Hand-over after the visit to the regional plant-protection service.

They spray hillside orchards and carry supplies to field crews. They want a folding six-rotor heavy-lift drone frame, wired, with flight controller and radio receiver. Motor units, propellers and battery are bought separately. The tender is for 200 frames a year. It is scored on price and on repair by their own workshops, which must be able to replace a damaged arm. This is a middle-priced product.

- **Payload:** 20 kg, a tank or cargo box. It hangs by its own lugs from 5 mm holes, two on each side, 130 mm apart fore and aft, on lines 332 mm apart. It needs 350 mm of free height above the ground.
- **Motor units:** 1.5 kg each, 762 mm propellers, 2,500 to 3,200 rpm, 144 N and 60 A at full throttle. Each clamps on a 40 mm round end with 100 mm free, clocked by a 3 mm pin from above, 20 mm from the end and in line with the rotor. The arms must bear 1.5 times full thrust. Neighbouring propellers stay at least 70 mm apart.
- **Battery:** 44.4 V, 6.6 kg, 190 by 180 by 116 mm. Changed without tools, impossible to connect the wrong way round. Unplugging it must cut all power.
- **Frame mass:** 8.5 kg at most.
- **Size without motor units:** 2 m across at most when open. Folded, it goes through a 1.2 m van door and under a shelf at 0.8 m.
- **Handling:** one person opens or folds it without tools in three minutes.
- **Landing:** level, at three times the loaded weight, on farm tracks.
- **Environment:** rain, dust and spray chemicals. None may reach the electronics.

The designer's answer:

## What the rotors and the ground ask

Frame as estimated below, payload, battery and six motor units add up to 10.4 + 20 + 6.6 + 9 = 46 kg. Full thrust is 6 x 144 = 864 N, 1.9 times that weight, so with a full load everything hung from the frame sees 1.9 g in flight and 3 g in a landing. Without payload the craft weighs 26 kg, and full thrust gives the battery 864 / (26 x 9.81) = 3.4 g, which its tray must bear too. Each arm must bear 1.5 x 144 = 216 N at its rotor.

The rotors stand on a hexagon, so the gap between propellers is the rotors' distance from the centre less 762 mm. Tube ends at 865 mm put the rotors at 845 mm and leave 83 mm. Tube ends at 850 mm would leave only 68 mm. The open frame is 1,730 mm across.

## Where an arm should fold

Fixed arms don't pass a 1.2 m door. A hinge beside the body, at about 130 mm radius, would let 735 mm of arm hang from a plane 610 mm above the ground. I put the hinge at 495 mm and fold 90 degrees downward. The tip then hangs 224 mm above the ground. The folded arm's outermost point is its collar, at 495 + 16 + 27.5 = 538.5 mm, so the frame is 1,077 mm across.

## A joint that keeps thrust off its hinge pin

At the joint's face the proof moment is 216 N x 0.342 m = 74 N m. Thrust presses the top of the joint together and pulls the bottom apart. With a latch on top, the pin below would take 74 / 0.040 = 1.85 kN, and its wear would become play at the rotor.

A union nut goes round the whole joint instead. Its lip hooks behind a ridge on the outer sleeve, and its M50 x 2 thread draws that sleeve against the inner one. The 5 mm pin carries the arm only while it is folding or folded. In bending, the collar's thinnest barrel section sees about 74 N m / 3,940 mm³ = 19 MPa. Five turns free it; it then slides 30 mm to a rubber ring.

Disc springs brake the hinge with about 0.8 N m. That calms a folded arm but cannot hold up a motor unit, so a dropped arm brings about 4 J to a rubber buffer under the joint. I estimate 6.5 mm of squeeze and 1.3 kN, still to be tested. That can crush fingers that hold the collar, so each joint needs a catch that keeps the arm up until the other hand has it.

## Aluminium arms in a thin body

The inner tubes are 40 by 1.5 mm. A side arm bends most at its outer root clamp: 216 N x 0.737 m = 159 N m, over 1,683 mm³, gives 95 MPa. The outer tube sees half that moment and has a 1.2 mm wall.

Carbon laminate would be lighter. I choose aluminium 7075-T6 for tubes, plates and tray, because price is scored and a workshop can saw and drill a spare from stock. This costs mass, as the check shows.

Each tube lies in a split block between two 2 mm plates, 50 mm apart. Two dowels pass the block's moment into the plates as push and pull. At the dowels it is 216 N x 0.764 m = 165 N m, so 165 / 0.052 = 3.2 kN, or 200 MPa of bearing at each 4 mm dowel. A short key at the tube's very end stops it turning, where it hardly bends.

## Hanging the tank from the arms

Tank and legs could hang from the bottom plate, but all their load would then run through the thin body. I tie the three arms of each side together at 250 mm radius with eight-sided braces, and hang legs and tank rails from those. The load enters the arms nearer to the lift. Nose and tail stay open, so the battery slides in from either end.

The tank rails are 22 by 1.2 mm tube. At 3 g each hole takes 150 N; 150 N x 56 mm over the 269 mm³ left at a hole is 31 MPa.

The legs are 22 by 2 mm tube. Their ground contact lies up to 156 mm sideways from the leg's top. At 3 g a leg takes about 335 N, so 52 N m over the 414 mm³ left at the socket's bolt hole, or at most 126 MPa. A ladder of 15 mm square tube ties the four legs and carries the battery tray. Foam sleeves form the feet.

## Current through a folding arm

At full throttle the battery gives 6 x 60 = 360 A. The 10 mm bullet plugs are rated 200 A, and 400 A for 30 seconds. Plus is a socket and minus a shrouded pin, so the battery fits one way only. There is no other supply, so pulling the plugs cuts everything.

The power leads cross the joint 22 mm above the hinge and need 22 x π/2 = 35 mm more length when it folds. A loose twist in the inner tube holds 54 mm. Nylon guides keep them off the metal.

## Keeping spray out and the controller quiet

An ABS canopy covers the body, with a foam seal under the bottom plate's edge and a rubber grommet round each arm. Rubber bungs shut the tubes' inner ends. Through an open tip, spray could reach the motor's plug, so a 5 mm thick bung shuts each tip round the motor's leads. The plugs don't pass its holes, so a cut runs from each hole to the rim: the leads are laid in, and the bung is pushed into the tube. It is 0.6 mm wider than the bore, which presses the cuts shut. The controller and its plate, 134 g, sit on four dampers of 0.7 N/mm and swing at 23 Hz. The slowest rotor turns at 42 Hz.

## Making 200 a year

- The plates and tray are cut from sheet; dowel holes are reamed in a jig so that both plates agree.
- Joint parts are turned, then milled. Clamps and saddles are milled and drilled in jigs.
- Straight tubes are sawn from stock. Legs and rails are bent soft, on radii of at least twice their diameter, and hardened to T6 afterwards.
- The canopy is vacuum-formed, which needs only one tool half and asks for 3 degrees of draft.
- Grommets and bungs are pressed in two-part moulds; the tip bungs are then slit with a knife. The lead guides, 2,400 a year, justify an injection mould; the lead cleats, 400, are sintered from nylon powder.
- Screws, O-ring seals, disc springs, buffers, dampers, battery straps, plugs and electronics are bought.

## Building and mending

Each arm is built on the bench, laid in its saddle and capped. Then come the top plate, the distribution board through the plate's hatch, the brace sides with legs and rails, the ladder with its tray, the electronics and the canopy.

To change an outer arm, fold it, loosen the set screw in the joint's face and push out the pin. The leads are potted into the outer guide and change with the arm. Their plugs don't pass the inner guide, so at the board the power plugs must be unsoldered and the signal plug cut off.

## Check against the brief

- **Payload 20 kg:** met by calculation in the rails, 31 MPa at 3 g, where 6061-T6 yields at about 276 MPa; the bonded brace ends are to be load-tested. The hole pattern is met: 5 mm holes 130 mm apart, on lines 332 mm apart.
- **Free height 350 mm:** met, 399 mm under the tray's bolts.
- **Arms at 216 N:** strength met by calculation in tubes (95 MPa) and plates (200 MPa), whose 7075-T6 yields at about 500 MPa, and in the 6061-T6 collar (19 MPa); the bonds and the joint's stiffness are to be tested. About 5 N m by hand gives the collar only some 0.8 kN of preload, by estimate, against the 74 N m / 0.024 m = 3 kN that the load asks for, so the faces can part slightly at the bottom. Vibration could then unscrew the collar in flight, so it needs a hand-worked lock. That need is missed: how a lock holds the collar at whatever angle it comes tight, and still lets it slide and fold, has to be worked out. The model below doesn't have this lock, the arm catch, the battery straps or the larger connectors; they, the open question of a battery fuse and the buyer's answer on mass hold up its release.
- **Propeller gap 70 mm:** met, 83 mm.
- **Motor seat:** met, 40 mm across with 299 mm free, where 100 mm is asked, and a 3.2 mm hole for the pin.
- **Battery:** it fits, and the leads clear a 116 mm pack by 7 mm. Unheld, the pack could slide out at the open nose or tail, so two hook-and-loop straps, 20 by 800 mm, must come in the box with each frame; the model doesn't list them yet. They go through the tray's slots and round the pack's ends. That loop takes about 630 mm and leaves 170 mm of overlap. Polarity and cut-off are met, and so is the change without tools, as straps and plugs are worked by hand. The tray's rails hold at 3.4 g: at worst 110 N x 357 mm / 4 = 9.8 N m each, over 310 mm³, or 32 MPa.
- **Frame mass 8.5 kg:** missed. I estimate 9.7 kg plus some 0.7 kg of leads, to be weighed. Carbon, at 1.55 g/cm³ against 2.81, would take 1.4 kg off the 3.1 kg of 7075 tubes and plates. That still leaves 9 kg, and the parts yet to be added come on top. Would the buyer pay more for carbon and raise the limit a little, or keep aluminium and raise it further?
- **Open size 2 m:** met, 1,730 mm.
- **Folded size:** met, 1,077 mm wide for the 1,200 mm door and 691 mm high for the 800 mm shelf. Fitted motor units add their own height at each side.
- **Three minutes without tools:** the time is to be tested. Safe folding is missed while the joints have no catch; where it sits beside the collar, and how one hand frees it under a motor unit's weight, have to be worked out.
- **Landing at 3 g:** the leg tubes hold by calculation, 126 MPa against 276 MPa; their sockets, each on one M6 screw, and the bonded braces are to be tested.
- **Rain, dust and spray:** to be tested. EPDM swells in mineral spray oils; if the buyer uses these, grommets and bungs need an oil-proof rubber. The tip bungs are 38.2 mm across in a 37.6 mm bore, so they leave no gap at the tube. Their holes suit leads of 4.5 and 2.5 mm; motor units with thinner leads need bungs with smaller holes.
- **Wiring, controller and receiver:** met as drawn, but for the motor connectors.
- **Arm repair:** met, with soldering and crimping; a tube sawn from stock must also be bonded to its sleeve and nut ring; an inner arm also needs the top plate off.
- **Price:** not costed; parts, tools and assembly must be priced at 200 a year before the tender.

Two more weak spots: the 60 A motor connectors have no margin at full throttle, and the battery rail has no fuse, because a blown one would drop the aircraft. A connector that burns out stops a rotor, so 90 A ones must replace them. That margin is missed until their room on the board and in the tips is worked out. Without a fuse, a short circuit can set the leads alight; whether one can clear it and still carry 360 A reliably has to be worked out before release.

design.py (build123d, millimetres) builds the pieces and their assembly, and ends with product, the parts list, where each made piece names the folder of its shop programs. Its other words: bodies: what moves as one, the first standing still; joins: how the copies of a body hold; joints: a tree, each at 0 in the pose drawn; after: joints that move first; holds_by: the pair that keeps a setting, or hand, or load; stops: copies that meet at the end of a range; cables: drawn only; order: each copy with the way it comes from, and how far; show: about six seconds of the product at work; carries: the load of its use; yearly: how many are made in a year; spec: the ratings, loads, sizes and flows of such a product; tools: tool points with their payload. Part 1 of 3:

FILE: design.py
"""Folding hexacopter frame of the 20 kg class, as it is sold: without motors, propellers and battery."""

import math
from collections import namedtuple
from functools import cache
from itertools import accumulate

from build123d import *


# Layout. The nose points to +y. Heights are counted from the plane of the arms.
ARM_Z = 610
ARM_ANGLES = (0, 60, 120, 180, 240, 300)
TIP_R = 865
FACE_R = 503  # where the two halves of a fold joint meet
CLEAR = {3: 3.4, 4: 4.5, 5: 5.5, 6: 6.6}
PITCH = {3: 0.5, 4: 0.7, 5: 0.8, 6: 1}
EDGE = 0.5  # lead-in chamfer
GLUE_PLAY = 0.2  # across a bonded seat
CLAMP_GAP = 0.4  # each half of a split clamp stops this short of the tube's middle

TUBE_D = 40  # the seat of the usual 40 mm motor units
TUBE_WALL, OUTER_TUBE_WALL = 1.5, 1.2  # the outer tube bears half the moment of the inner one
TIP_HOLE_D, TIP_HOLE_IN = 3.2, 20  # clocks the motor unit
SIDE_ROOT_R, CORNER_ROOT_R = 53, 99

# Fold joint, along x from its faces
SLEEVE_BORE = 40.2  # a glue line round the tube
INNER_D, INNER_END, INNER_FLOOR = 44, -65, -20
OUTER_D, OUTER_END, OUTER_FLOOR = 45, 62.5, 5
THREAD_D, THREAD_PITCH, THREAD_FROM, THREAD_TO = 50, 2, -29, -19  # M50 x 2
SCREW_UNDER, NUT_OVER = 0.1, 0.16  # the thread is cut so much under and over its basic size: 6g in 6H once anodised
RELIEF_D, RELIEF_TO = 47.2, -15
SPIGOT_D, RIDGE_TO = 47.8, 9
SEAL_BORE, SEAL_CORD, SEAL_X, SEAL_GROOVE_D, SEAL_GROOVE_W = 42, 1.5, 13.5, 42.8, 2  # squeezed 20% by the collar's lip, which it brakes
STOP_BORE, STOP_CORD, STOP_X, STOP_GROOVE_D = 42, 2.5, 59.75, 43
PIVOT_X, PIVOT_Z, PIN_D, PIN_L = -8, -16, 5, 28
PIN_SCREW_Y, PIN_SCREW_L = 11.5, 4  # a set screw in the joint's face holds the pin
TONGUE_W, FORK_FLOOR, FORK_LEAD, HEEL_R, HEEL_Z = 12, -16, 0.8, 10, -24
THROAT_Z, THROAT_TO = -21, -18.5  # a flat under the spigot keeps the two sleeves apart to 105 degrees
BUSH_D, BUSH_PRESS, BUSH_BORE, BUSH_L, BUSH_FLANGE_D, BUSH_FLANGE_T = 7, 0.03, 5.05, 5.5, 10, 1
BUSH_NOSE, BUSH_NOSE_D = 0.6, 6.1  # holds a disc spring while the tongue goes into the fork
DISC_D, DISC_BORE, DISC_T, DISC_FREE, DISC_FITTED = 12.5, 6.2, 0.7, 1, 0.8  # DIN 2093 A 12.5: 550 N, which brake the fold with 0.8 N m
WINDOW_R, WINDOW_SILL, WINDOW_CORNER, WINDOW_EDGE = 19, -7, 5.5, 1  # the leads' way
GUIDE_FLANGE, GUIDE_PLUG, GUIDE_PLAY, GUIDE_LEAD_AT, GUIDE_SIGNAL_AT = 1, 2.5, 0.15, (5, 6), (0, -1.5)
INNER_SCREW_X, OUTER_SCREW_X, OUTER_SCREW_R, SINK_D = -57, 25, 22.2, 6.72
NUT_RING_BORE, NUT_RING_LAND, NUT_RING_SKIRT, NUT_RING_FLANGE = 28, 4, 1, 1
COLLAR_D, COLLAR_BARREL_TO, COLLAR_END = 55, 10.5, 18.5
NECK_D, NECK_FROM, BEAD_D, BEAD_FROM = 47.4, 14.3, 48.6, 16.3
COLLAR_BORE, COLLAR_RELIEF_D, LIP_BORE = 47.9, 50.4, 45.2
FLUTES, FLUTE_R, FLUTE_DEPTH, FLUTE_FROM = 36, 4, 0.4, -24
COLLAR_TRAVEL = STOP_X - STOP_CORD / 2 - COLLAR_END
FOLD = 90  # downward, to where the collar lies on its buffer
# An arm that is let go with a 1.5 kg motor brings 4 J past the brake: the buffer gives 6.5 mm, or 12 degrees, at 1.3 kN.
BUFFER_D, BUFFER_H, BUFFER_STUD, BUFFER_Z = 20, 15, 6, -48
FOLD_STOP_W, FOLD_STOP_FOOT, FOLD_STOP_LEG, FOLD_STOP_FILLET, FOLD_STOP_SCREW_X = 16, 10, 7.5, 2.2, -48

# Centre body
PLATE_T, PLATE_Z, PLATE_CORNER = 2, 25, 10
BOTTOM_INSET, CANOPY_SEAL_T, CANOPY_SEAL_INSET, CANOPY_SEAL_SQUEEZE = 5, 3, 11, 1  # plate and seal follow the canopy's rim
TOP_OUTLINE = [(42, 162), (108, 122), (96, 64), (110, 40)]
HATCH = [(33, 80), (48, 65)]  # the distribution board passes through it
ROOT_W, ROOT_T, ROOT_SCREW_Y, ROOT_FIRST, ROOT_SPAN = 58, 8, 24.5, 6, 45
ROOT_WEB, ROOT_BOSS_D, ROOT_CORNER = 2, 8, 4.2  # webs tie an arm's two clamp rings into one block
DOWEL_D, DOWEL_L, DOWEL_SLIP, ARM_KEY_L = 4, 55, 0.05, 6  # two dowels hand the block's moment to the plates as push and pull
BUNG_T, BUNG_L, BUNG_WALL, BUNG_GRIP, BUNG_LEAD_AT, BUNG_SIGNAL_AT = 2, 3.5, 2, 0.6, (4, 12), (0, 3)
TIP_BUNG_T, TIP_BUNG_LEAD_R, TIP_BUNG_CUT = 5, 8, 0.3  # a knife cut runs from each hole to the rim; it is drawn open
POST_D = 6
POSTS = [(0, 148), (0, -148), (86, 52), (-86, 52), (86, -52), (-86, -52)]
BRACKET_X, BRACKET_W, BRACKET_L, BRACKET_FOOT, BRACKET_H, BRACKET_T = 13, 10, 20, 5, 13, 7
BRACKET_SCREW_IN, CANOPY_SCREW_UP, CANOPY_PLAY, WASHER_D, WASHER_T, WASHER_SQUEEZE = 15.5, 8.5, 0.05, 7, 1, 0.15
DAMPER_D, DAMPER_H, DAMPER_WALL, DAMPER_NECK, DAMPER_LIP_D, DAMPER_LIP_T = 15, 12, 0.8, 7, 10, 1.5
DAMPER_X, DAMPER_Y = 60, 44  # four of 0.7 N/mm under 135 g swing at 23 Hz, half the rotors' speed
DECK_OUTLINE = [(30, 44), (56, 54), (70, 48), (64, 33), (32, 22)]

# Canopy. Each row: the rim's x and y, the height of the shoulder above the plane of the arms, and the x and y of the crease.
CANOPY_WALL, CANOPY_RIM, CANOPY_DRAFT, WAIST_X, PEAK_Y, SHOULDER_BLEND, CREASE_BLEND = 1.8, -30, 3, 120, 45, 9, 7
CANOPY_ROWS = [
    (0, 213, 12, 0, 124), (20, 213, 12, 8, 123), (36, 209, 13, 15, 121), (46, 197, 19, 21, 118), (56, 183, 28, 27, 114),
    (70, 168, 36, 33, 110), (86, 152, 40, 39, 104), (101, 135, 38, 45, 98), (118, 119, 31, 50, 91), (132, 107, 26, 54, 85),
    (138, 95, 25, 58, 78), (133, 82, 29, 62, 71), (125, 68, 36, 66, 62), (121, 56, 42, 69, 52), (WAIST_X, 45, 46, 73, 42),
    (WAIST_X, 36, 49, 76, 34), (WAIST_X, 20, 52, 80, 19), (WAIST_X, 0, 53, 85, 0), (WAIST_X, -20, 52, 89, -20),
    (WAIST_X, -32, 50, 91, -32), (WAIST_X, -42, 48, 93, -42), (122, -53, 45, 95, -53), (129, -66, 41, 97, -66),
    (136, -81, 37, 99, -81), (138, -97, 35, 101, -97), (132, -115, 37, 101, -112), (119, -135, 41, 96, -127),
    (104, -154, 44, 85, -143), (88, -173, 44, 72, -160), (70, -189, 41, 58, -174), (50, -204, 37, 42, -186),
    (26, -210, 35, 22, -190), (0, -210, 35, 0, -191)]
NOTCH_D = 47
GROMMET_D, GROMMET_T, GROMMET_NECK_D, GROMMET_NECK_L, GROMMET_BORE, GROMMET_SLANT = 56, 2, 46.5, 9, 39, 17
GROMMET_R = (120.2, 174.7, 174.7, 120.2, 190.8, 190.8)

# Brace ring: two sides of a hexagon on each hand. Lengths along a brace are counted from its corner.
BRACE_R, BRACE_Z, BRACE_AF, BRACE_WALL, BRACE_CORNER = 250, -13, 20, 1.5, 3
NODE_FROM, NODE_RING_FROM, NODE_TO, NODE_W, WING_T, BELLY_Z, BELLY_W = -26, -9, -3, 64, 12, -24, 20
STRAP_T, STRAP_W, STRAP_EAR, STRAP_SCREW_Y = 2.5, 60, 6, 26.5
STRAP_GAP = 0.15  # the ears meet the node before the band yields
END_W, END_PIVOT, END_NOSE_R, END_SLOT_TO, END_FLOOR, END_BOLT, END_TO, END_PLAY = 24, 31, 6, 41.5, 44, 53, 60, 0.1
FORK_PLAY, WING_LEAD, CLOSE_HOLE = 0.05, 0.8, 4.2  # the pivot bolt draws the fork shut on its wing
BRACE_FROM = END_FLOOR + 0.2

# Landing gear
GEAR_D = 22
GEAR_WALL, LEG_WALL = 1.2, 2  # a leg yields at 160 N m
LEG_ALONG = 172  # from the side arm along the brace
RAIL_X, RAIL_Y, RAIL_Z, RAIL_BEND_R, TANK_HOLE_Y, TANK_HOLE_D = 166, 121, -155, 44, 65, 5
SADDLE_L, SADDLE_TOP, SADDLE_FLOOR, SADDLE_BOLT_X = 34, 6, -21, 9
SOCKET_D, SOCKET_L, SOCKET_BORE, SOCKET_ROOF, SOCKET_PILOT_D, SOCKET_PILOT_H, SOCKET_BOLT_Z = 26, 58, 22.1, 4, 12, 1.5, -80
SLIT_W, SLIT_L = 2, 40  # the cross bolt draws a socket shut on its tube
SOCKET_PIN_D, SOCKET_PIN_L, SOCKET_PIN_R, SOCKET_PIN_OUT = 3, 8, 8.5, 4.5  # clocks the socket on its saddle
KNEE_Z, LEG_BEND_R, SKID_X, HEEL_Y = -118, 55, 282, 330
FOAM_D, FOAM_BORE, FOAM_END_Y, FOAM_RISE = 42, 21, 194, 118
COUPLER_Y, COUPLER_D, COUPLER_L, COUPLER_SPIGOT_L, COUPLER_PLAY, COUPLER_BORE = 137, 30, 25, 25, 0.3, 15
LEG_CLAMP_Z, LEG_CLAMP_H, LEG_CLAMP_W, LEG_CLAMP_SCREW_Y, LEG_CLAMP_FACE, LEG_CLAMP_SEAT = -195, 18, 37, 15, 20, 15.5
LEG_CAP_EAR, LEG_CAP_TOP = 9, 13.5
BAR_W, BAR_WALL, BAR_CORNER, BAR_PLUG_W, BAR_PLUG_L, BAR_SCREW_IN = 15, 1.4, 1, 12, 25, 20
BAR_PLUG_HEAD = 2
CRUSH_D, CRUSH_BORE, CRUSH_L = 8, 5.3, 14  # carries a screw's pull across a square tube
TRAY_RAIL_X, TRAY_W, TRAY_L, TRAY_BOLT_Y = 85, 196, 240, 108
VENT_W, VENT_X, VENT_ROWS = 5, (5, 15, 42, 52, 62, 72), ((0, 46), (64, 34), (-64, 34))
STRAP_SLOTS = [(64, 35, 22), (57, 95, 36)]  # x, y, length
PAD_W, PAD_L, PAD_T = 15, 190, 3  # two strips lift the battery over the bolts' heads
LOAD_Z = -330  # the middle of a 20 litre tank, which hangs under the tray by its own lugs, one each side of it

# Battery plugs and their holder, beside the right rear leg
BULLET_D, BULLET_L, BULLET_X, BULLET_Z, BULLET_OUT = 16, 40, 26, 14, 21
BULLET_CONTACT_D, BULLET_CONTACT_L, BULLET_COLLAR_D = 10, 16, 18
HOLDER_T, HOLDER_WALL, HOLDER_FROM, HOLDER_SEAT, HOLDER_NECK, HOLDER_FILLET = 12, 3, 11, 19, 20, 3.2

# Distribution board and electronics
BOARD_OUTLINE = [(32, 78), (46, 64)]
BOARD_T, SPACER_H, BOARD_NUT_AF = 2.4, 6, 5.5
BOARD_POSTS = [(sx * 34, sy * 26) for sx in (1, -1) for sy in (1, -1)]
XT60_PITCH, XT60_W, XT60_T, XT60_BODY, XT60_NOSE, XT60_HOLE, XT60_GRIP = 7.2, 15.6, 8.1, 8, 8, 4.5, 0.02  # AMASS XT60
SIDE_SOCKET_R, CORNER_SOCKET_R, SIGNAL_AHEAD, SIGNAL_H = 15, 56, 15, 10
BATTERY_PAD_Y, BATTERY_HOLE = 24, 7.2
LEAD_GROMMET_HOLE, LEAD_GROMMET_D, LEAD_GROMMET_LIP = 15, 18, 2
CLEAT_X, CLEAT_T, CLEAT_W, CLEAT_H, CLEAT_LEAD_Y, CLEAT_SCREW_Y, CLEAT_GRIP = 93, 10, 40, 8, 6.5, 16, 0.3
CLINCH_D, CLINCH_H, CLINCH_HOLE, CLINCH_SHANK = 6.3, 1.5, 4.2, 0.9
CONTROL_SOCKET_Y, MODULE_SOCKET_Y, XT30_PITCH, XT30_HOLE = 58, -58, 5, 1.8  # AMASS XT30
CONTROLLER, POWER_MODULE, RECEIVER = (46, 70, 16), (38, 50, 14), (26, 46, 12)
POWER_MODULE_Y, RECEIVER_Y, TIP_PLUG_R = -114, 112, 815
MAIN_LEAD_D, ARM_LEAD_D, SIGNAL_LEAD_D = 10, 4.5, 2.5
SLACK_FROM, SLACK_R, SLACK_PITCH, SLACK_TURNS = 185, 13, 110, 2  # 54 mm of slack; the fold takes up 35

# Sizes that follow from these
X, Y, Z = Vector(1, 0, 0), Vector(0, 1, 0), Vector(0, 0, 1)
BOTH = (1, -1)
LOW = (Align.CENTER, Align.CENTER, Align.MIN)
HIGH = (Align.CENTER, Align.CENTER, Align.MAX)
SKIN_Z = PLATE_Z + PLATE_T
LEAN = math.tan(math.radians(CANOPY_DRAFT))
BRACKET_INSET = CANOPY_WALL + CANOPY_PLAY + (-PLATE_Z - CANOPY_RIM) * LEAN
FORK_W = TONGUE_W + 2 * (BUSH_FLANGE_T + DISC_FITTED)
BUFFER_X = PIVOT_X - PIVOT_Z - COLLAR_D / 2 - BUFFER_H
BRACE_WAY = Vector(-math.sin(math.radians(30)), math.cos(math.radians(30)), 0)
INNER_TUBE_TO, OUTER_TUBE_FROM = FACE_R + INNER_FLOOR - GUIDE_FLANGE - NUT_RING_FLANGE, FACE_R + OUTER_FLOOR + GUIDE_FLANGE + NUT_RING_FLANGE
SOCKET_Z = BRACE_Z + SADDLE_FLOOR
GEAR_TOP_Z = SOCKET_Z - SOCKET_ROOF
SKID_Z = FOAM_D / 2 - ARM_Z
LEG_TOP = X * BRACE_R + BRACE_WAY * LEG_ALONG + Z * GEAR_TOP_Z
KNEE, HEEL = Vector(LEG_TOP.X, LEG_TOP.Y, KNEE_Z), Vector(SKID_X, HEEL_Y, SKID_Z)
LEG_WAY = (HEEL - KNEE).normalized()
LEG_POINTS = [p - LEG_TOP for p in (LEG_TOP, KNEE, HEEL, Vector(SKID_X, COUPLER_Y + COUPLER_L / 2, SKID_Z))]
RAIL_POINTS = [Vector(0, s * RAIL_Y, z) for s, z in ((1, 0), (1, RAIL_Z - GEAR_TOP_Z), (-1, RAIL_Z - GEAR_TOP_Z), (-1, 0))]
LEG_CLAMP_AT = KNEE + LEG_WAY * ((LEG_CLAMP_Z - KNEE_Z) / LEG_WAY.Z)
BAR_SLANT = math.degrees(math.asin(LEG_WAY.X))
BAR_WAY = X.rotate(Axis.Y, -BAR_SLANT)  # the cross bar, as the leg clamp sees it
CROSS_BAR_L, TRAY_RAIL_L = 2 * (LEG_CLAMP_AT.X - LEG_CLAMP_FACE), 2 * LEG_CLAMP_AT.Y - BAR_W
BOARD_Z = -PLATE_Z + SPACER_H
BOARD_TOP = BOARD_Z + BOARD_T
DECK_Z, CLEAT_Z = SKIN_Z + DAMPER_H, -SKIN_Z - CLEAT_H
ROOT_R = [SIDE_ROOT_R if a % 180 == 0 else CORNER_ROOT_R for a in ARM_ANGLES]
SOCKET_R = [SIDE_SOCKET_R if a % 180 == 0 else CORNER_SOCKET_R for a in ARM_ANGLES]

# A hole: its mouth, its way in, its finished diameter and depth. kind: plain, ream or tap.
# core: the depth of a blind thread's tap drill; sink: the diameter of a countersink at the mouth.
Bore = namedtuple("Bore", "at along d depth kind core sink", defaults=("plain", 0, 0))


def drill(bores):
    """Cuts the holes from the part that is being built."""
    for b in bores:
        with Locations(Plane(b.at, z_dir=b.along)):
            Cylinder(b.d / 2, b.depth, align=LOW, mode=Mode.SUBTRACT)
            if b.core:
                Cylinder((b.d - PITCH[b.d]) / 2, b.core, align=LOW, mode=Mode.SUBTRACT)
        if b.sink:
            with Locations(Plane(Vector(b.at) - b.along * EDGE, z_dir=b.along)):
                Cone(b.sink / 2 + EDGE, 0, b.sink / 2 + EDGE, align=LOW, mode=Mode.SUBTRACT)


def across(at, along, d, width, kind="plain"):
    """A hole right through a piece of that width, whose middle is at."""
    return Bore(Vector(at) - along * (width / 2), along, d, width, kind)


def radial(x, outside, d, depth, kind="plain", sink=0):
    """Four holes round the x axis."""
    return [Bore(X * x + way * (outside / 2), -way, d, depth, kind, 0, sink) for way in (Z, Y, -Z, -Y)]


def half_section(outside, inside=()):
    """What a lathe leaves, from two rows of (x, diameter)."""
    inside = inside or [(outside[0][0], 0), (outside[-1][0], 0)]
    with BuildSketch(mode=Mode.PRIVATE) as section:
        Polygon(*[(x, d / 2) for x, d in [*inside, *outside[::-1]]], align=None)
    return section.sketch


def mirrored(half):
    """An outline from its right half, which runs from +y to -y."""
    return [*[(-x, y) for x, y in half], *half[::-1]]


def four_fold(quarter):
    return mirrored([*quarter, *[(x, -y) for x, y in quarter[::-1]]])


def corners(x, y):
    return [(sx * x, sy * y) for sx in BOTH for sy in BOTH]


# ---------------------------------------------------------------- arms
def inner_screw_holes(x, way, outside, d, depth, kind="plain"):
    """Four round the tube at x, and one more beneath it for the fold stop; way: the direction of the joint along x."""
    return [*radial(x, outside, d, depth, kind), Bore(Vector(x + way * (FOLD_STOP_SCREW_X - INNER_SCREW_X), 0, -outside / 2), Z, d, depth, kind)]


def inner_tube_holes(root):
    """The key's hole lies at the root end, where the tube no longer bends."""
    return [Bore(Vector(ROOT_FIRST, 0, -TUBE_D / 2), Z, DOWEL_D + 2 * DOWEL_SLIP, 4),
            *inner_screw_holes(FACE_R + INNER_SCREW_X - root, 1, TUBE_D, CLEAR[4], 4)]


OUTER_TUBE_L = TIP_R - OUTER_TUBE_FROM
OUTER_TUBE_HOLES = [*radial(FACE_R + OUTER_SCREW_X - OUTER_TUBE_FROM, TUBE_D, CLEAR[3], 4),
                    Bore(Vector(OUTER_TUBE_L - TIP_HOLE_IN, 0, TUBE_D / 2), -Z, TIP_HOLE_D, 4)]


def tube(d, wall, length, holes=()):
    with BuildPart() as part:
        with BuildSketch(Plane.YZ):
            Circle(d / 2)
            Circle(d / 2 - wall, mode=Mode.SUBTRACT)
        extrude(amount=length)
        drill(holes)
    return part.part


def make_side_tube():
    return tube(TUBE_D, TUBE_WALL, INNER_TUBE_TO - SIDE_ROOT_R, inner_tube_holes(SIDE_ROOT_R))


def make_corner_tube():
    return tube(TUBE_D, TUBE_WALL, INNER_TUBE_TO - CORNER_ROOT_R, inner_tube_holes(CORNER_ROOT_R))


def make_outer_tube():
    with BuildPart() as part:
        add(tube(TUBE_D, OUTER_TUBE_WALL, OUTER_TUBE_L, OUTER_TUBE_HOLES))
        chamfer(part.faces().sort_by(Axis.X)[-1].edges(), EDGE)  # leads the motor's clamp on, and spares fingers and leads
    return part.part


def lead_window(play=0):
    """The opening above the hinge through which the leads pass."""
    with BuildSketch(Plane.YZ, mode=Mode.PRIVATE) as window:
        Circle(WINDOW_R - play)
        with Locations((0, WINDOW_SILL + play)):
            Rectangle(TUBE_D, TUBE_D, align=(Align.CENTER, Align.MAX), mode=Mode.SUBTRACT)
        fillet([v for v in window.vertices() if abs(v.Y - WINDOW_SILL - play) < 0.01], WINDOW_CORNER - play)
    return window.sketch


THREAD_LEAD = (THREAD_D - RELIEF_D) / 2
INNER_SLEEVE_OUTSIDE = [(INNER_END, INNER_D - 2 * EDGE), (INNER_END + EDGE, INNER_D), (THREAD_FROM, INNER_D), (THREAD_FROM, RELIEF_D),
                        (THREAD_FROM + THREAD_LEAD, THREAD_D), (THREAD_TO - THREAD_LEAD, THREAD_D), (THREAD_TO, RELIEF_D), (RELIEF_TO - EDGE, RELIEF_D),
                        (RELIEF_TO, SPIGOT_D), (-EDGE, SPIGOT_D), (0, SPIGOT_D - 2 * EDGE)]
INNER_SLEEVE_INSIDE = [(INNER_END, SLEEVE_BORE + 2 * EDGE), (INNER_END + EDGE, SLEEVE_BORE), (INNER_FLOOR, SLEEVE_BORE), (INNER_FLOOR, 0), (0, 0)]
INNER_SLEEVE_HOLES = [*inner_screw_holes(INNER_SCREW_X, 1, INNER_D, CLEAR[4], 4), across((PIVOT_X, 0, PIVOT_Z), Y, PIN_D, TUBE_D, "ream"),
                      Bore(Vector(0, PIN_SCREW_Y, PIVOT_Z), -X, 3, 6.5, "tap")]


def make_inner_sleeve():
    with BuildPart() as part:
        revolve(half_section(INNER_SLEEVE_OUTSIDE, INNER_SLEEVE_INSIDE), Axis.X)
        extrude(lead_window(), INNER_FLOOR - 1, mode=Mode.SUBTRACT)
        chamfer(part.faces().sort_by(Axis.X)[-1].inner_wires()[0].edges(), WINDOW_EDGE)
        with BuildSketch(Plane.YZ):  # the fork
            Rectangle(FORK_W, THREAD_D, align=(Align.CENTER, Align.MAX))
        extrude(amount=FORK_FLOOR, mode=Mode.SUBTRACT)
        with BuildSketch():  # its lead-in, which closes the disc springs
            Polygon((0, FORK_W / 2 + FORK_LEAD), (-FORK_LEAD, FORK_W / 2), (-FORK_LEAD, -FORK_W / 2), (0, -FORK_W / 2 - FORK_LEAD), align=None)
        extrude(amount=-THREAD_D / 2, mode=Mode.SUBTRACT)
        with Locations((THROAT_TO, 0, THROAT_Z)):
            Box(-THROAT_TO, THREAD_D, HEEL_R, align=(Align.MIN, Align.CENTER, Align.MAX), mode=Mode.SUBTRACT)
        with BuildSketch(Plane.XZ):  # the heel, round which the outer sleeve's face swings
            with Locations((-HEEL_R, HEEL_Z + HEEL_R)):
                Rectangle(2 * HEEL_R, 2 * HEEL_R, align=(Align.MIN, Align.MAX))
                Circle(HEEL_R, mode=Mode.SUBTRACT)
        extrude(amount=THREAD_D / 2, both=True, mode=Mode.SUBTRACT)
        drill(INNER_SLEEVE_HOLES)
    return part.part


OUTER_SLEEVE_OUTSIDE = [(0, SPIGOT_D - 2 * EDGE), (EDGE, SPIGOT_D), (RIDGE_TO, SPIGOT_D), (RIDGE_TO, OUTER_D),
                        (OUTER_END - EDGE, OUTER_D), (OUTER_END, OUTER_D - 2 * EDGE)]
OUTER_SLEEVE_INSIDE = [(0, 0), (OUTER_FLOOR, 0), (OUTER_FLOOR, SLEEVE_BORE), (OUTER_END - EDGE, SLEEVE_BORE), (OUTER_END, SLEEVE_BORE + 2 * EDGE)]
OUTER_SLEEVE_GROOVES = [(SEAL_X, SEAL_GROOVE_W, SEAL_GROOVE_D), (STOP_X, STOP_CORD, STOP_GROOVE_D)]  # middle, width, diameter
OUTER_SLEEVE_HOLES = [*radial(OUTER_SCREW_X, OUTER_D, CLEAR[3], 4, sink=SINK_D + OUTER_D - 2 * OUTER_SCREW_R),
                      across((PIVOT_X, 0, PIVOT_Z), Y, BUSH_D, TONGUE_W, "ream")]


def make_outer_sleeve():
    with BuildPart() as part:
        revolve(half_section(OUTER_SLEEVE_OUTSIDE, OUTER_SLEEVE_INSIDE), Axis.X)
        for x, w, d in OUTER_SLEEVE_GROOVES:
            revolve(half_section([(x - w / 2, THREAD_D), (x + w / 2, THREAD_D)], [(x - w / 2, d), (x + w / 2, d)]), Axis.X, mode=Mode.SUBTRACT)
        extrude(lead_window(), OUTER_FLOOR + 1, mode=Mode.SUBTRACT)
        chamfer(part.faces().sort_by(Axis.X)[0].inner_wires()[0].edges(), WINDOW_EDGE)
        with BuildSketch(Plane.XZ):  # the tongue
            with Locations((PIVOT_X, PIVOT_Z)):
                Circle(TONGUE_W / 2)
                Rectangle(1 - PIVOT_X, TONGUE_W, align=(Align.MIN, Align.CENTER))
        extrude(amount=TONGUE_W / 2, both=True)
        drill(OUTER_SLEEVE_HOLES)
    return part.part


COLLAR_OUTSIDE = [(THREAD_FROM, COLLAR_D - 2 * EDGE), (THREAD_FROM + EDGE, COLLAR_D), (COLLAR_BARREL_TO, COLLAR_D), (NECK_FROM, NECK_D),
                  (BEAD_FROM - EDGE, NECK_D), (BEAD_FROM + EDGE, BEAD_D), (COLLAR_END - EDGE, BEAD_D), (COLLAR_END, BEAD_D - 2 * EDGE)]
COLLAR_INSIDE = [(THREAD_FROM, THREAD_D + 2 * EDGE), (THREAD_FROM + EDGE, THREAD_D), (THREAD_TO, THREAD_D), (THREAD_TO, COLLAR_RELIEF_D),
                 (RELIEF_TO, COLLAR_RELIEF_D), (RELIEF_TO, COLLAR_BORE), (RIDGE_TO, COLLAR_BORE), (RIDGE_TO, LIP_BORE + 2 * EDGE),
                 (RIDGE_TO + EDGE, LIP_BORE), (COLLAR_END, LIP_BORE)]
FLUTE_CIRCLE_R = COLLAR_D / 2 - FLUTE_DEPTH + FLUTE_R


def make_lock_collar():
    with BuildPart() as part:
        revolve(half_section(COLLAR_OUTSIDE, COLLAR_INSIDE), Axis.X)
        with BuildSketch(Plane.YZ.offset(FLUTE_FROM)):
            with PolarLocations(FLUTE_CIRCLE_R, FLUTES, start_angle=180 / FLUTES):
                Circle(FLUTE_R)
        extrude(amount=COLLAR_END - FLUTE_FROM, mode=Mode.SUBTRACT)
    return part.part


BUSH_FROM = -BUSH_FLANGE_T - BUSH_NOSE
BUSH_OUTSIDE = [(BUSH_FROM, BUSH_NOSE_D), (-BUSH_FLANGE_T, BUSH_NOSE_D), (-BUSH_FLANGE_T, BUSH_FLANGE_D), (0, BUSH_FLANGE_D), (0, BUSH_D + BUSH_PRESS),
                (BUSH_L - EDGE, BUSH_D + BUSH_PRESS), (BUSH_L, BUSH_D - EDGE)]


def make_hinge_bush():
    with BuildPart() as part:
        revolve(half_section(BUSH_OUTSIDE, [(BUSH_FROM, BUSH_BORE), (BUSH_L, BUSH_BORE)]), Axis.X)
    return part.part


FOLD_STOP_LOW = -INNER_D / 2 - FOLD_STOP_FOOT
FOLD_STOP_HOLES = [*[Bore(Vector(x, 0, FOLD_STOP_LOW), Z, CLEAR[4], FOLD_STOP_FOOT + 1) for x in (INNER_SCREW_X, FOLD_STOP_SCREW_X)],
                   Bore(Vector(BUFFER_X, 0, BUFFER_Z), -X, 6, FOLD_STOP_LEG, "tap")]


def make_fold_stop():
    """An angle under the inner sleeve, which carries the buffer."""
    back, top, low = BUFFER_X - FOLD_STOP_LEG, -TUBE_D / 2, BUFFER_Z - BUFFER_D / 2
    with BuildPart() as part:
        with BuildSketch(Plane.XZ) as section:
            Polygon((INNER_END + EDGE, top), (INNER_END + EDGE, FOLD_STOP_LOW), (back, FOLD_STOP_LOW), (back, low), (BUFFER_X, low), (BUFFER_X, top), align=None)
            fillet([v for v in section.vertices() if v.Y < top], FOLD_STOP_FILLET)
        extrude(amount=FOLD_STOP_W / 2, both=True)
        drill([Bore(Vector(), -X, INNER_D, -INNER_END), *FOLD_STOP_HOLES])
    return part.part


def nut_ring_rows(wall, holes):
    """Outside and inside, from the tube's end inward: flange, thin skirt, and a thick band for the screws."""
    d, band = TUBE_D - 2 * wall - GLUE_PLAY, [b.at.X for b in holes]
    skirt, start, end = d - 2 * NUT_RING_SKIRT, min(band) - NUT_RING_LAND, max(band) + NUT_RING_LAND
    return ([(-NUT_RING_FLANGE, TUBE_D), (0, TUBE_D), (0, d), (end - EDGE, d), (end, d - 2 * EDGE)],
            [(-NUT_RING_FLANGE, skirt), (start - 2, skirt), (start, NUT_RING_BORE), (end - EDGE, NUT_RING_BORE), (end, NUT_RING_BORE + 2 * EDGE)])


INNER_NUT_HOLES = inner_screw_holes(INNER_TUBE_TO - FACE_R - INNER_SCREW_X, -1, TUBE_D - 2 * TUBE_WALL - GLUE_PLAY, 4, 6, "tap")
OUTER_NUT_HOLES = radial(FACE_R + OUTER_SCREW_X - OUTER_TUBE_FROM, TUBE_D - 2 * OUTER_TUBE_WALL - GLUE_PLAY, 3, 6, "tap")


def nut_ring(wall, holes):
    """Bonded into a tube's end up to its flange, before the tube goes into the sleeve whose screws it takes."""
    with BuildPart() as part:
        revolve(half_section(*nut_ring_rows(wall, holes)), Axis.X)
        drill(holes)
    return part.part


def make_inner_nut_ring():
    return nut_ring(TUBE_WALL, INNER_NUT_HOLES)


def make_outer_nut_ring():
    return nut_ring(OUTER_TUBE_WALL, OUTER_NUT_HOLES)


def lead_holes(power, signal, play=0):
    """For an arm's three leads, along x."""
    return [*[across((0, s * power[0], power[1]), X, ARM_LEAD_D + play, TUBE_D) for s in BOTH], across((0, *signal), X, SIGNAL_LEAD_D + play, TUBE_D)]


def make_lead_guide():
    """Shuts a sleeve's window, and keeps the leads in its middle, off all metal. Its flange lies between the sleeve's floor and the nut ring."""
    with BuildPart() as part:
        revolve(half_section([(0, TUBE_D), (GUIDE_FLANGE, TUBE_D)]), Axis.X)
        extrude(lead_window(GUIDE_PLAY), -GUIDE_PLUG)
        drill(lead_holes(GUIDE_LEAD_AT, GUIDE_SIGNAL_AT, EDGE))
        nose, back = part.faces().sort_by(Axis.X)[0], part.faces().sort_by(Axis.X)[-1]
        chamfer([*nose.edges(), *[edge for hole in back.inner_wires() for edge in hole.edges()]], EDGE)
    return part.part


BUNG_D = TUBE_D - 2 * TUBE_WALL + BUNG_GRIP


def make_root_bung():
    """Shuts an inner tube, covers its edge, and grips the leads."""
    with BuildPart() as part:
        revolve(half_section([(-BUNG_T, TUBE_D), (0, TUBE_D), (0, BUNG_D), (BUNG_L - 2 * EDGE, BUNG_D), (BUNG_L, BUNG_D - 2 * EDGE - BUNG_GRIP)],
                             [(-BUNG_T, 0), (0, 0), (0, BUNG_D - 2 * BUNG_WALL), (BUNG_L, BUNG_D - 2 * BUNG_WALL + EDGE)]), Axis.X)
        drill(lead_holes(BUNG_LEAD_AT, BUNG_SIGNAL_AT))
    return part.part


def make_tip_bung():
    """Shuts an arm's tip, flush with its end, round the motor's leads, which are laid in through the cuts."""
    d, middle = TUBE_D - 2 * OUTER_TUBE_WALL + BUNG_GRIP, TIP_BUNG_LEAD_R + TUBE_D / 2
    with BuildPart() as part:
        revolve(half_section([(-TIP_BUNG_T, d - 2 * EDGE), (EDGE - TIP_BUNG_T, d), (0, d)]), Axis.X)
        drill(lead_holes((TIP_BUNG_LEAD_R, 0), (0, TIP_BUNG_LEAD_R)))
        with Locations(*[(0, s * middle, 0) for s in BOTH]):
            Box(TUBE_D, TUBE_D, TIP_BUNG_CUT, mode=Mode.SUBTRACT)
        with Locations((0, 0, middle)):
            Box(TUBE_D, TIP_BUNG_CUT, TUBE_D, mode=Mode.SUBTRACT)
    return part.part


def grommet_plane(slant):
    """The side of the flange that faces the canopy."""
    return Plane((0, 0, 0), x_dir=Z, z_dir=X.rotate(Axis.Z, slant))


def grommet(slant):
    with BuildPart() as part:
        with BuildSketch(Plane.YZ):
            Circle(GROMMET_D / 2)
        extrude(amount=GROMMET_D / 2, both=True)
        split(bisect_by=grommet_plane(slant), keep=Keep.TOP)
        with BuildSketch(Plane.YZ):  # the neck fills the canopy's notch down to the bottom plate
            Circle(GROMMET_NECK_D / 2)
            Rectangle(GROMMET_NECK_D, PLATE_Z, align=(Align.CENTER, Align.MAX))
        extrude(amount=GROMMET_D / 2, both=True)
        split(bisect_by=grommet_plane(slant).offset(GROMMET_T), keep=Keep.BOTTOM)
        split(bisect_by=grommet_plane(slant).offset(-GROMMET_NECK_L), keep=Keep.TOP)
        drill([across((0, 0, 0), X, GROMMET_BORE, GROMMET_D)])
    return part.part


def make_side_grommet():
    return grommet(0)


def make_corner_grommet():
    return grommet(GROMMET_SLANT)


def make_mirrored_grommet():
    with BuildPart() as part:
        add(make_corner_grommet())
        mirror(about=Plane.XZ, mode=Mode.REPLACE)
    return part.part


# ---------------------------------------------------------------- centre body
RIM_START = [row[:2] for row in CANOPY_ROWS].index((WAIST_X, -32))
RIM_ROWS = CANOPY_ROWS[RIM_START::-1] + [(-x, y, z, -cx, cy) for x, y, z, cx, cy in CANOPY_ROWS[1:-1]] + CANOPY_ROWS[:RIM_START:-1]
RIM_INWARD = [Vector(a[1] - b[1], b[0] - a[0], 0).normalized() for a, b in zip(RIM_ROWS[-1:] + RIM_ROWS[:-1], RIM_ROWS[1:] + RIM_ROWS[:1])]
RIM_RUN = [0, *accumulate(math.dist(a[:2], b[:2]) for a, b in zip(RIM_ROWS, RIM_ROWS[1:] + RIM_ROWS[:1]))]


def ring(points):
    """A smooth loop through one point for each row of the rim, from the straight waist."""
    return Wire([Edge.make_spline(points, periodic=True, parameters=RIM_RUN)])


def rim_plan(inset):
    return Face(ring([Vector(row[:2]) + inward * inset for row, inward in zip(RIM_ROWS, RIM_INWARD)]))


SKIRT_ENDS = sorted(p.Y for p in rim_plan(0).edge().find_intersection_points(Axis(X * BRACKET_X, Y)))[::-1]  # the rim at nose and tail
ARMS = [Rot(0, 0, a) for a in ARM_ANGLES]
ROOT_CLAMPS = [arm * Pos(root + ROOT_FIRST + ROOT_SPAN / 2, 0, 0) for arm, root in zip(ARMS, ROOT_R)]
ROOT_SCREWS = [(clamp * Pos(x, y, 0)).position for clamp in ROOT_CLAMPS for x, y in corners(ROOT_SPAN / 2, ROOT_SCREW_Y)]
ROOT_DOWELS = [(clamp * Pos(0, s * ROOT_SCREW_Y, 0)).position for clamp in ROOT_CLAMPS for s in BOTH]
BRACKETS = [Rot(0, 0, math.copysign(90, y)) * Pos(abs(y) - BRACKET_INSET, s * BRACKET_X, -PLATE_Z) for y in SKIRT_ENDS for s in BOTH]
BRACKET_SCREWS = [(bracket * Pos(-BRACKET_SCREW_IN, 0, 0)).position for bracket in BRACKETS]
DAMPERS = corners(DAMPER_X, DAMPER_Y)
BATTERY_PADS = [(0, s * BATTERY_PAD_Y) for s in BOTH]
CLEAT_SCREWS = [(CLEAT_X, s * CLEAT_SCREW_Y) for s in BOTH]
PLATE_DOWEL_HOLES = [Bore(p + Z * PLATE_T, -Z, DOWEL_D + DOWEL_SLIP, PLATE_T, "ream") for p in ROOT_DOWELS]
CLINCH_HOLES = [Bore(Vector(x, y, PLATE_T), -Z, CLINCH_HOLE, PLATE_T, "ream") for x, y in CLEAT_SCREWS]


def root_holes(d, kind, dowel):
    """Four for the clamp screws, and two for the dowels."""
    return [*[Bore(Vector(x, y, PLATE_Z), -Z, d, PLATE_Z, kind) for x, y in corners(ROOT_SPAN / 2, ROOT_SCREW_Y)],
            *[Bore(Vector(0, s * ROOT_SCREW_Y, PLATE_Z), -Z, dowel, PLATE_Z, "ream") for s in BOTH]]


ROOT_SADDLE_HOLES = [*root_holes(CLEAR[4], "plain", DOWEL_D), Bore(Vector(-ROOT_SPAN / 2, 0, PLATE_Z), -Z, DOWEL_D, ARM_KEY_L, "ream")]
ROOT_CAP_HOLES = root_holes(4, "tap", DOWEL_D + DOWEL_SLIP)


def root_half(holes):
    with BuildPart() as part:
        with BuildSketch(Plane.XY.offset(CLAMP_GAP)):
            RectangleRounded(ROOT_SPAN + ROOT_T, ROOT_W, 2)
        extrude(amount=PLATE_Z - CLAMP_GAP)
        with BuildSketch() as window:
            Rectangle(ROOT_SPAN - ROOT_T, ROOT_W - 2 * ROOT_WEB)
            with Locations(*[(0, s * ROOT_SCREW_Y) for s in BOTH]):
                Circle(ROOT_BOSS_D / 2, mode=Mode.SUBTRACT)
            fillet([v for v in window.vertices() if abs(v.Y) > ROOT_SCREW_Y + 1], ROOT_CORNER)
        extrude(amount=PLATE_Z, mode=Mode.SUBTRACT)
        drill([across((0, 0, 0), X, TUBE_D, 2 * ROOT_SPAN), *holes])
    return part.part


def make_root_saddle():
    return root_half(ROOT_SADDLE_HOLES)


def make_root_cap():
    return root_half(ROOT_CAP_HOLES)


def make_bottom_plate():
    with BuildPart() as part:
        with BuildSketch():
            add(rim_plan(BOTTOM_INSET))
            with Locations(*[(p.X, p.Y) for p in ROOT_SCREWS]):
                Circle(CLEAR[4] / 2, mode=Mode.SUBTRACT)
            with Locations(*POSTS, *BOARD_POSTS, *[(p.X, p.Y) for p in BRACKET_SCREWS]):
                Circle(CLEAR[3] / 2, mode=Mode.SUBTRACT)
            with Locations(*BATTERY_PADS):
                Circle(LEAD_GROMMET_HOLE / 2, mode=Mode.SUBTRACT)
        extrude(amount=PLATE_T)
        drill(PLATE_DOWEL_HOLES + CLINCH_HOLES)
    return part.part


def make_canopy_seal():
    """Closed-cell foam, stuck under the bottom plate's edge; the canopy's skirt wedges onto it."""
    with BuildPart() as part:
        with BuildSketch():
            add(rim_plan(CANOPY_WALL - CANOPY_SEAL_SQUEEZE))
            add(rim_plan(CANOPY_SEAL_INSET), mode=Mode.SUBTRACT)
        extrude(amount=CANOPY_SEAL_T)
    return part.part


def make_lead_cleat():
    """One of two halves that grip the battery leads."""
    with BuildPart() as part:
        Box(CLEAT_T, CLEAT_W, CLEAT_H, align=LOW)
        fillet(part.edges().filter_by(Axis.Z), 2)
        drill([across((0, s * CLEAT_LEAD_Y, 0), X, MAIN_LEAD_D - CLEAT_GRIP, CLEAT_T) for s in BOTH])
        chamfer([e for e in part.edges().filter_by(GeomType.CIRCLE) if e.radius > 2.5], EDGE)
        drill([Bore(Y * (s * CLEAT_SCREW_Y), Z, CLEAR[3], CLEAT_H) for s in BOTH])
    return part.part


def make_top_plate():
    with BuildPart() as part:
        with BuildSketch() as plan:
            Polygon(*four_fold(TOP_OUTLINE), align=None)
            Polygon(*four_fold(HATCH), align=None, mode=Mode.SUBTRACT)
            fillet(plan.vertices(), PLATE_CORNER)
            with Locations(*[(p.X, p.Y) for p in ROOT_SCREWS]):
                Circle(CLEAR[4] / 2, mode=Mode.SUBTRACT)
            with Locations(*POSTS):
                Circle(CLEAR[3] / 2, mode=Mode.SUBTRACT)
            with Locations(*DAMPERS):
                Circle(DAMPER_NECK / 2, mode=Mode.SUBTRACT)
        extrude(amount=PLATE_T)
        drill(PLATE_DOWEL_HOLES)
    return part.part


def make_controller_plate():
    with BuildPart() as part:
        with BuildSketch() as plan:
            Polygon(*four_fold(DECK_OUTLINE), align=None)
            fillet(plan.vertices(), PLATE_CORNER / 2)
            with Locations(*DAMPERS):
                Circle(DAMPER_NECK / 2, mode=Mode.SUBTRACT)
        extrude(amount=PLATE_T)
    return part.part


POST_OUTSIDE = [(-PLATE_Z, POST_D), (PLATE_Z, POST_D)]
POST_HOLES = [Bore(X * (s * PLATE_Z), X * -s, 3, 8, "tap", 10) for s in BOTH]


def make_post():
    with BuildPart() as part:
        revolve(half_section(POST_OUTSIDE), Axis.X)
        drill(POST_HOLES)
    return part.part


SKIRT_WAY = X.rotate(Axis.Y, -CANOPY_DRAFT)  # square to the canopy's skirt
BRACKET_MOUTH = Vector(-CANOPY_SCREW_UP * LEAN, 0, CANOPY_SCREW_UP)
BRACKET_FILLET = 2.2
BRACKET_HOLES = [Bore(Vector(-BRACKET_SCREW_IN, 0, 0), Z, 3, BRACKET_FOOT + 1, "tap"), Bore(BRACKET_MOUTH, -SKIRT_WAY, 3, BRACKET_T + 1.5, "tap")]


def make_canopy_bracket():
    with BuildPart() as part:
        with BuildSketch(Plane.XZ) as section:
            Polygon((0, 0), (-BRACKET_H * LEAN, BRACKET_H), (-BRACKET_T, BRACKET_H), (-BRACKET_T, BRACKET_FOOT),
                    (-BRACKET_L, BRACKET_FOOT), (-BRACKET_L, 0), align=None)
            fillet(section.vertices().sort_by_distance((-BRACKET_T, BRACKET_FOOT, 0))[0], BRACKET_FILLET)
        extrude(amount=BRACKET_W / 2, both=True)
        drill(BRACKET_HOLES)
    return part.part


def crown(y):
    """The height of the canopy's roof, which falls both ways from a soft ridge."""
    ridge_y, ridge_z, soft, fall, tilt, bow = 55, 83, 15, 0.13, 0.07, 0.0002
    return ridge_z - fall * math.hypot(y - ridge_y, soft) - tilt * (y - ridge_y) - bow * (y - ridge_y) ** 2


def canopy_rib(row, inward, low):
    """Points from the rim up the skirt, over shoulder, flank and crease, and across the roof."""
    x, y, z, crease_x, crease_y = row
    shoulder, crease = Vector(x, y, z) + inward * ((z - CANOPY_RIM) * LEAN), Vector(crease_x, crease_y, crown(crease_y))
    span = (crease - shoulder).length
    ease, first = min(SHOULDER_BLEND / span, 0.4), CREASE_BLEND / math.hypot(crease_x, crease_y - PEAK_Y)

    def skirt(h):
        return Vector(x, y, h) + inward * ((h - CANOPY_RIM) * LEAN)

    def flank(t):
        return shoulder + (crease - shoulder) * t + Z * (0.25 * t * (1 - t) * max(span - 40, 0))

    def roof(t):
        along = crease_y + (PEAK_Y - crease_y) * t
        return Vector(crease_x * (1 - t), along, crown(along))

    def blend(a, corner, b):
        return [a, (a + corner * 2 + b) / 4, b]

    return [skirt(low), *blend(skirt(z - SHOULDER_BLEND), shoulder, flank(ease)), flank(0.5 + 0.15 * ease),
            *blend(flank(1 - 0.7 * ease), crease, roof(first)), *[roof(first + (0.95 - first) * i / 5) for i in range(1, 6)]]


@cache
def canopy_body(wall=0, low=CANOPY_RIM):
    """The canopy as a solid down to low; with wall, the room inside it."""
    ribs = [canopy_rib(row, inward, low) for row, inward in zip(RIM_ROWS, RIM_INWARD)]
    last, rings = len(ribs[0]) - 1, []
    for j in range(last + 1):
        below, above = {1: (0, 1), 3: (3, 4), 5: (4, 5), 7: (7, 8)}.get(j, (max(j - 1, 0), min(j + 1, last)))
        points = [rib[j] - (b[j] - a[j]).cross(rib[above] - rib[below]).normalized() * wall
                  for a, rib, b in zip(ribs[-1:] + ribs[:-1], ribs, ribs[1:] + ribs[:1])]
        level = {0: low, last: crown(PEAK_Y) - wall}
        rings.append(ring([Vector(p.X, p.Y, level.get(j, p.Z)) for p in points]))
    bands = [Shell.make_loft(rings[a:b + 1]).face() for a, b in ((0, 1), (1, 3), (3, 5), (5, 7), (7, last))]
    return Solid(Shell([Face(rings[0]), *bands, Face(rings[-1])]))


CANOPY_SEATS = [bracket * Plane(BRACKET_MOUTH + SKIRT_WAY * (CANOPY_WALL + CANOPY_PLAY), z_dir=SKIRT_WAY).location for bracket in BRACKETS]
CANOPY_HOLES = [Bore(seat.position + seat.z_axis.direction, -seat.z_axis.direction, CLEAR[3], 4) for seat in CANOPY_SEATS]


def make_canopy():
    with BuildPart() as part:
        add(canopy_body())
        add(canopy_body(CANOPY_WALL, CANOPY_RIM - 4), mode=Mode.SUBTRACT)
        with BuildSketch(*[Plane.YZ.rotated((0, 0, a)) for a in ARM_ANGLES]):  # a notch for each arm
            Circle(NOTCH_D / 2)
            Rectangle(NOTCH_D, NOTCH_D, align=(Align.CENTER, Align.MAX))
        extrude(amount=BRACE_R, mode=Mode.SUBTRACT)
        drill(CANOPY_HOLES)
    return part.part


XT60_PLACES = [arm * Pos(r, 0, BOARD_TOP) for arm, r in zip(ARMS, SOCKET_R)]
SIGNAL_PLACES = [place * Pos(SIGNAL_AHEAD, 0, 0) for place in XT60_PLACES]


def make_distribution_board():
    with BuildPart() as part:
        with BuildSketch():
            Polygon(*four_fold(BOARD_OUTLINE), align=None)
            with Locations(*BOARD_POSTS):
                Circle(3.2 / 2, mode=Mode.SUBTRACT)
            with Locations(*[tuple((place * Pos(0, s * XT60_PITCH / 2, 0)).position)[:2] for place in XT60_PLACES for s in BOTH]):
                Circle(XT60_HOLE / 2, mode=Mode.SUBTRACT)
            with Locations(*BATTERY_PADS):
                Circle(BATTERY_HOLE / 2, mode=Mode.SUBTRACT)
            with Locations(*[(s * XT30_PITCH / 2, MODULE_SOCKET_Y) for s in BOTH]):
                Circle(XT30_HOLE / 2, mode=Mode.SUBTRACT)
        extrude(amount=BOARD_T)
    return part.part


# ---------------------------------------------------------------- brace ring
STRAP_X, STRAP_L = (NODE_RING_FROM + NODE_TO) / 2, NODE_TO - NODE_RING_FROM
WING_TOP, WING_LOW, BELLY_FILLET, STRAP_FILLET = BRACE_Z + WING_T / 2, BRACE_Z - WING_T / 2, 5.5, 1.6
NODE_PIVOTS = [Vector(BRACE_WAY.X, s * BRACE_WAY.Y, 0) * END_PIVOT + Z * BRACE_Z for s in BOTH]
NODE_HOLES = [*[Bore(Vector(STRAP_X, s * STRAP_SCREW_Y, -STRAP_GAP), -Z, 3, 10, "tap", 13) for s in BOTH], *[across(p, -Z, CLOSE_HOLE, WING_T) for p in NODE_PIVOTS]]
STRAP_HOLES = [Bore(Vector(0, s * STRAP_SCREW_Y, STRAP_EAR), -Z, CLEAR[3], STRAP_EAR) for s in BOTH]


def make_brace_node():
    """Cradles an arm; the braces' ends straddle its two wings."""
    with BuildPart() as part:
        with BuildSketch(Plane.YZ.offset(NODE_FROM)) as section:
            belly = BELLY_W / 2 + WING_LOW - BELLY_Z
            Polygon(*mirrored([(NODE_W / 2, -STRAP_GAP), (NODE_W / 2, WING_LOW + WING_LEAD), (NODE_W / 2 - WING_LEAD, WING_LOW),
                               (belly, WING_LOW), (BELLY_W / 2, BELLY_Z)]), align=None)
            fillet([v for v in section.vertices() if abs(abs(v.X) - belly) < 0.01], BELLY_FILLET)
            Circle(TUBE_D / 2, mode=Mode.SUBTRACT)
        extrude(amount=NODE_TO - NODE_FROM)
        with Locations((NODE_RING_FROM, 0, WING_TOP)):
            Box(NODE_W, 2 * NODE_W, TUBE_D, align=(Align.MAX, Align.CENTER, Align.MIN), mode=Mode.SUBTRACT)
        with BuildSketch(Plane.YZ.offset(NODE_FROM)):  # the wings' upper lead-in
            with Locations(*[(s * NODE_W / 2, WING_TOP) for s in BOTH]):
                RegularPolygon(WING_LEAD, 4)
        extrude(amount=NODE_RING_FROM - NODE_FROM, mode=Mode.SUBTRACT)
        drill(NODE_HOLES)
    return part.part


def make_node_strap():
    with BuildPart() as part:
        with BuildSketch(Plane.YZ) as section:
            Circle(TUBE_D / 2 + STRAP_T)
            Rectangle(STRAP_W, 2 * STRAP_EAR)
            fillet([v for v in section.vertices() if abs(v.Y - STRAP_EAR) < 0.01 and abs(v.X) < STRAP_SCREW_Y], STRAP_FILLET)
            Circle(TUBE_D / 2, mode=Mode.SUBTRACT)
            with Locations((0, STRAP_GAP)):
                Rectangle(2 * STRAP_W, STRAP_W, align=(Align.CENTER, Align.MAX), mode=Mode.SUBTRACT)
        extrude(amount=STRAP_L / 2, both=True)
        drill(STRAP_HOLES)
    return part.part


def octagon(flats, corner):
    with BuildSketch(Plane.YZ, mode=Mode.PRIVATE) as section:
        RegularPolygon(flats / 2, 8, major_radius=False, rotation=22.5)
        fillet(section.vertices(), corner)
    return section.sketch


BRACE_END_HOLES = [across(X * END_PIVOT, -Z, CLOSE_HOLE, END_W), across(X * END_BOLT, Y, CLOSE_HOLE, END_W)]


def brace_end_plan():
    with BuildSketch(mode=Mode.PRIVATE) as plan:
        with BuildLine():
            body = Polyline((END_FLOOR, END_W / 2), (END_TO, END_W / 2), (END_TO, -END_W / 2), (END_FLOOR, -END_W / 2))
            reach = END_FLOOR - END_PIVOT
            turn = math.atan2(END_W / 2, reach) + math.acos(END_NOSE_R / math.hypot(reach, END_W / 2))
            a, b = [(END_PIVOT + END_NOSE_R * math.cos(turn), s * END_NOSE_R * math.sin(turn)) for s in BOTH]
            Line(body @ 1, b)
            ThreePointArc(b, (END_PIVOT - END_NOSE_R, 0), a)
            Line(a, body @ 0)
        make_face()
    return plan.sketch

def make_brace_end():
    with BuildPart() as part:
        extrude(brace_end_plan(), END_W / 2, both=True)
        with Locations((END_SLOT_TO, 0, 0)):
            Box(END_TO, 2 * END_W, WING_T + FORK_PLAY, align=(Align.MAX, Align.CENTER, Align.CENTER), mode=Mode.SUBTRACT)
        extrude(Pos(END_FLOOR, 0, 0) * octagon(BRACE_AF + 2 * END_PLAY, BRACE_CORNER + END_PLAY), END_TO, dir=X, mode=Mode.SUBTRACT)
        chamfer(part.faces().sort_by(Axis.X)[-1].inner_wires()[0].edges(), EDGE)
        drill(BRACE_END_HOLES)
    return part.part


BRACE_HOLES = [across(X * s, Y, CLOSE_HOLE, BRACE_AF) for s in (END_BOLT, LEG_ALONG - SADDLE_BOLT_X, LEG_ALONG + SADDLE_BOLT_X, BRACE_R - END_BOLT)]


def make_brace():
    with BuildPart() as part:
        for wall, mode in ((0, Mode.ADD), (BRACE_WALL, Mode.SUBTRACT)):
            extrude(Pos(BRACE_FROM, 0, 0) * octagon(BRACE_AF - 2 * wall, BRACE_CORNER - wall), BRACE_R - 2 * BRACE_FROM, dir=X, mode=mode)
        drill(BRACE_HOLES)
    return part.part


# ---------------------------------------------------------------- landing gear
RAIL_OFFSET = Vector(RAIL_X - LEG_TOP.X, RAIL_Y - LEG_TOP.Y, 0)
SADDLE_BOLTS = [across(X * (s * SADDLE_BOLT_X), Y, CLOSE_HOLE, END_W) for s in BOTH]


def saddle_seats(hand):
    """The middles of the leg's socket and of the side rail's."""
    return [(0, 0), (RAIL_OFFSET.dot(BRACE_WAY), hand * RAIL_OFFSET.dot(Z.cross(BRACE_WAY)))]


def saddle_pin_holes(hand):
    """Each lies outboard of its seat, along the socket's cross bolt."""
    out = Vector(BRACE_WAY.X, -hand * BRACE_WAY.Y, 0) * SOCKET_PIN_R
    return [Bore(Vector(x, y, SADDLE_FLOOR) + out, Z, SOCKET_PIN_D + 0.1, SOCKET_PIN_OUT + 1) for x, y in saddle_seats(hand)]


def leg_saddle(hand):
    with BuildPart() as part:
        with BuildSketch(Plane.XY.offset(SADDLE_FLOOR)):
            RectangleRounded(SADDLE_L, END_W, 2)
            with Locations(saddle_seats(hand)[1]):  # an ear for the side rail's socket
                Circle(SOCKET_D / 2)
            make_hull()
        extrude(amount=-BRACE_AF / 2 - SADDLE_FLOOR)
        with BuildSketch(Plane.XY.offset(-BRACE_AF / 2)):  # two cheeks, between which the brace lies
            Rectangle(SADDLE_L - 4, END_W)
            Rectangle(SADDLE_L, BRACE_AF + 2 * END_PLAY, mode=Mode.SUBTRACT)
        extrude(amount=SADDLE_TOP + BRACE_AF / 2)
        drill([Bore(Vector(x, y, SADDLE_FLOOR), Z, d, depth) for x, y in saddle_seats(hand)
               for d, depth in ((6, -BRACE_AF / 2 - SADDLE_FLOOR), (SOCKET_PILOT_D, SOCKET_PILOT_H + EDGE))])
        drill(SADDLE_BOLTS + saddle_pin_holes(hand))
    return part.part


def make_right_saddle():
    return leg_saddle(1)


def make_left_saddle():
    return leg_saddle(-1)


SOCKET_OUTSIDE = [(-SOCKET_PILOT_H, SOCKET_PILOT_D - 0.1 - EDGE), (EDGE / 2 - SOCKET_PILOT_H, SOCKET_PILOT_D - 0.1), (0, SOCKET_PILOT_D - 0.1),
                  (0, SOCKET_D - 2 * EDGE), (EDGE, SOCKET_D), (SOCKET_L - EDGE, SOCKET_D), (SOCKET_L, SOCKET_D - 2 * EDGE)]
SOCKET_INSIDE = [(-SOCKET_PILOT_H, CLEAR[6]), (SOCKET_ROOF, CLEAR[6]), (SOCKET_ROOF, SOCKET_BORE),
                 (SOCKET_L - EDGE, SOCKET_BORE), (SOCKET_L, SOCKET_BORE + 2 * EDGE)]
SOCKET_HOLES = [across(X * (SOCKET_Z - SOCKET_BOLT_Z), -Z, CLEAR[4], SOCKET_D)]
SOCKET_PIN_HOLE = Bore(Z * SOCKET_PIN_R, X, SOCKET_PIN_D, SOCKET_ROOF, "ream")


def make_tube_socket():
    with BuildPart() as part:
        revolve(half_section(SOCKET_OUTSIDE, SOCKET_INSIDE), Axis.X)
        with Locations((SOCKET_L, 0, 0)):
            Box(SLIT_L, SOCKET_D, SLIT_W, align=(Align.MAX, Align.CENTER, Align.CENTER), mode=Mode.SUBTRACT)
        drill([*SOCKET_HOLES, SOCKET_PIN_HOLE])
    return part.part


def bent_tube(points, radius, d, bore, holes=(), lead_in=0):
    with BuildPart() as part:
        with BuildLine() as path:
            FilletPolyline(*points, radius=radius)
        with BuildSketch(Plane(points[0], z_dir=points[1] - points[0])):
            Circle(d / 2)
            Circle(bore / 2, mode=Mode.SUBTRACT)
        sweep(path=path.wire())
        if lead_in:
            chamfer([e for e in part.edges().filter_by(GeomType.CIRCLE) if abs(e.radius - d / 2) < 0.01
                     and min((e.arc_center - end).length for end in (points[0], points[-1])) < 0.01], lead_in)
        drill(holes)
    return part.part


GEAR_BOLT_DOWN = GEAR_TOP_Z - SOCKET_BOLT_Z
LEG_HOLES = [across(Z * -GEAR_BOLT_DOWN, X, CLEAR[4], GEAR_D)]


def leg_points(hand):
    return [Vector(hand * p.X, p.Y, p.Z) for p in LEG_POINTS]


def leg(hand):
    return bent_tube(leg_points(hand), LEG_BEND_R, GEAR_D, GEAR_D - 2 * LEG_WALL, LEG_HOLES, EDGE)
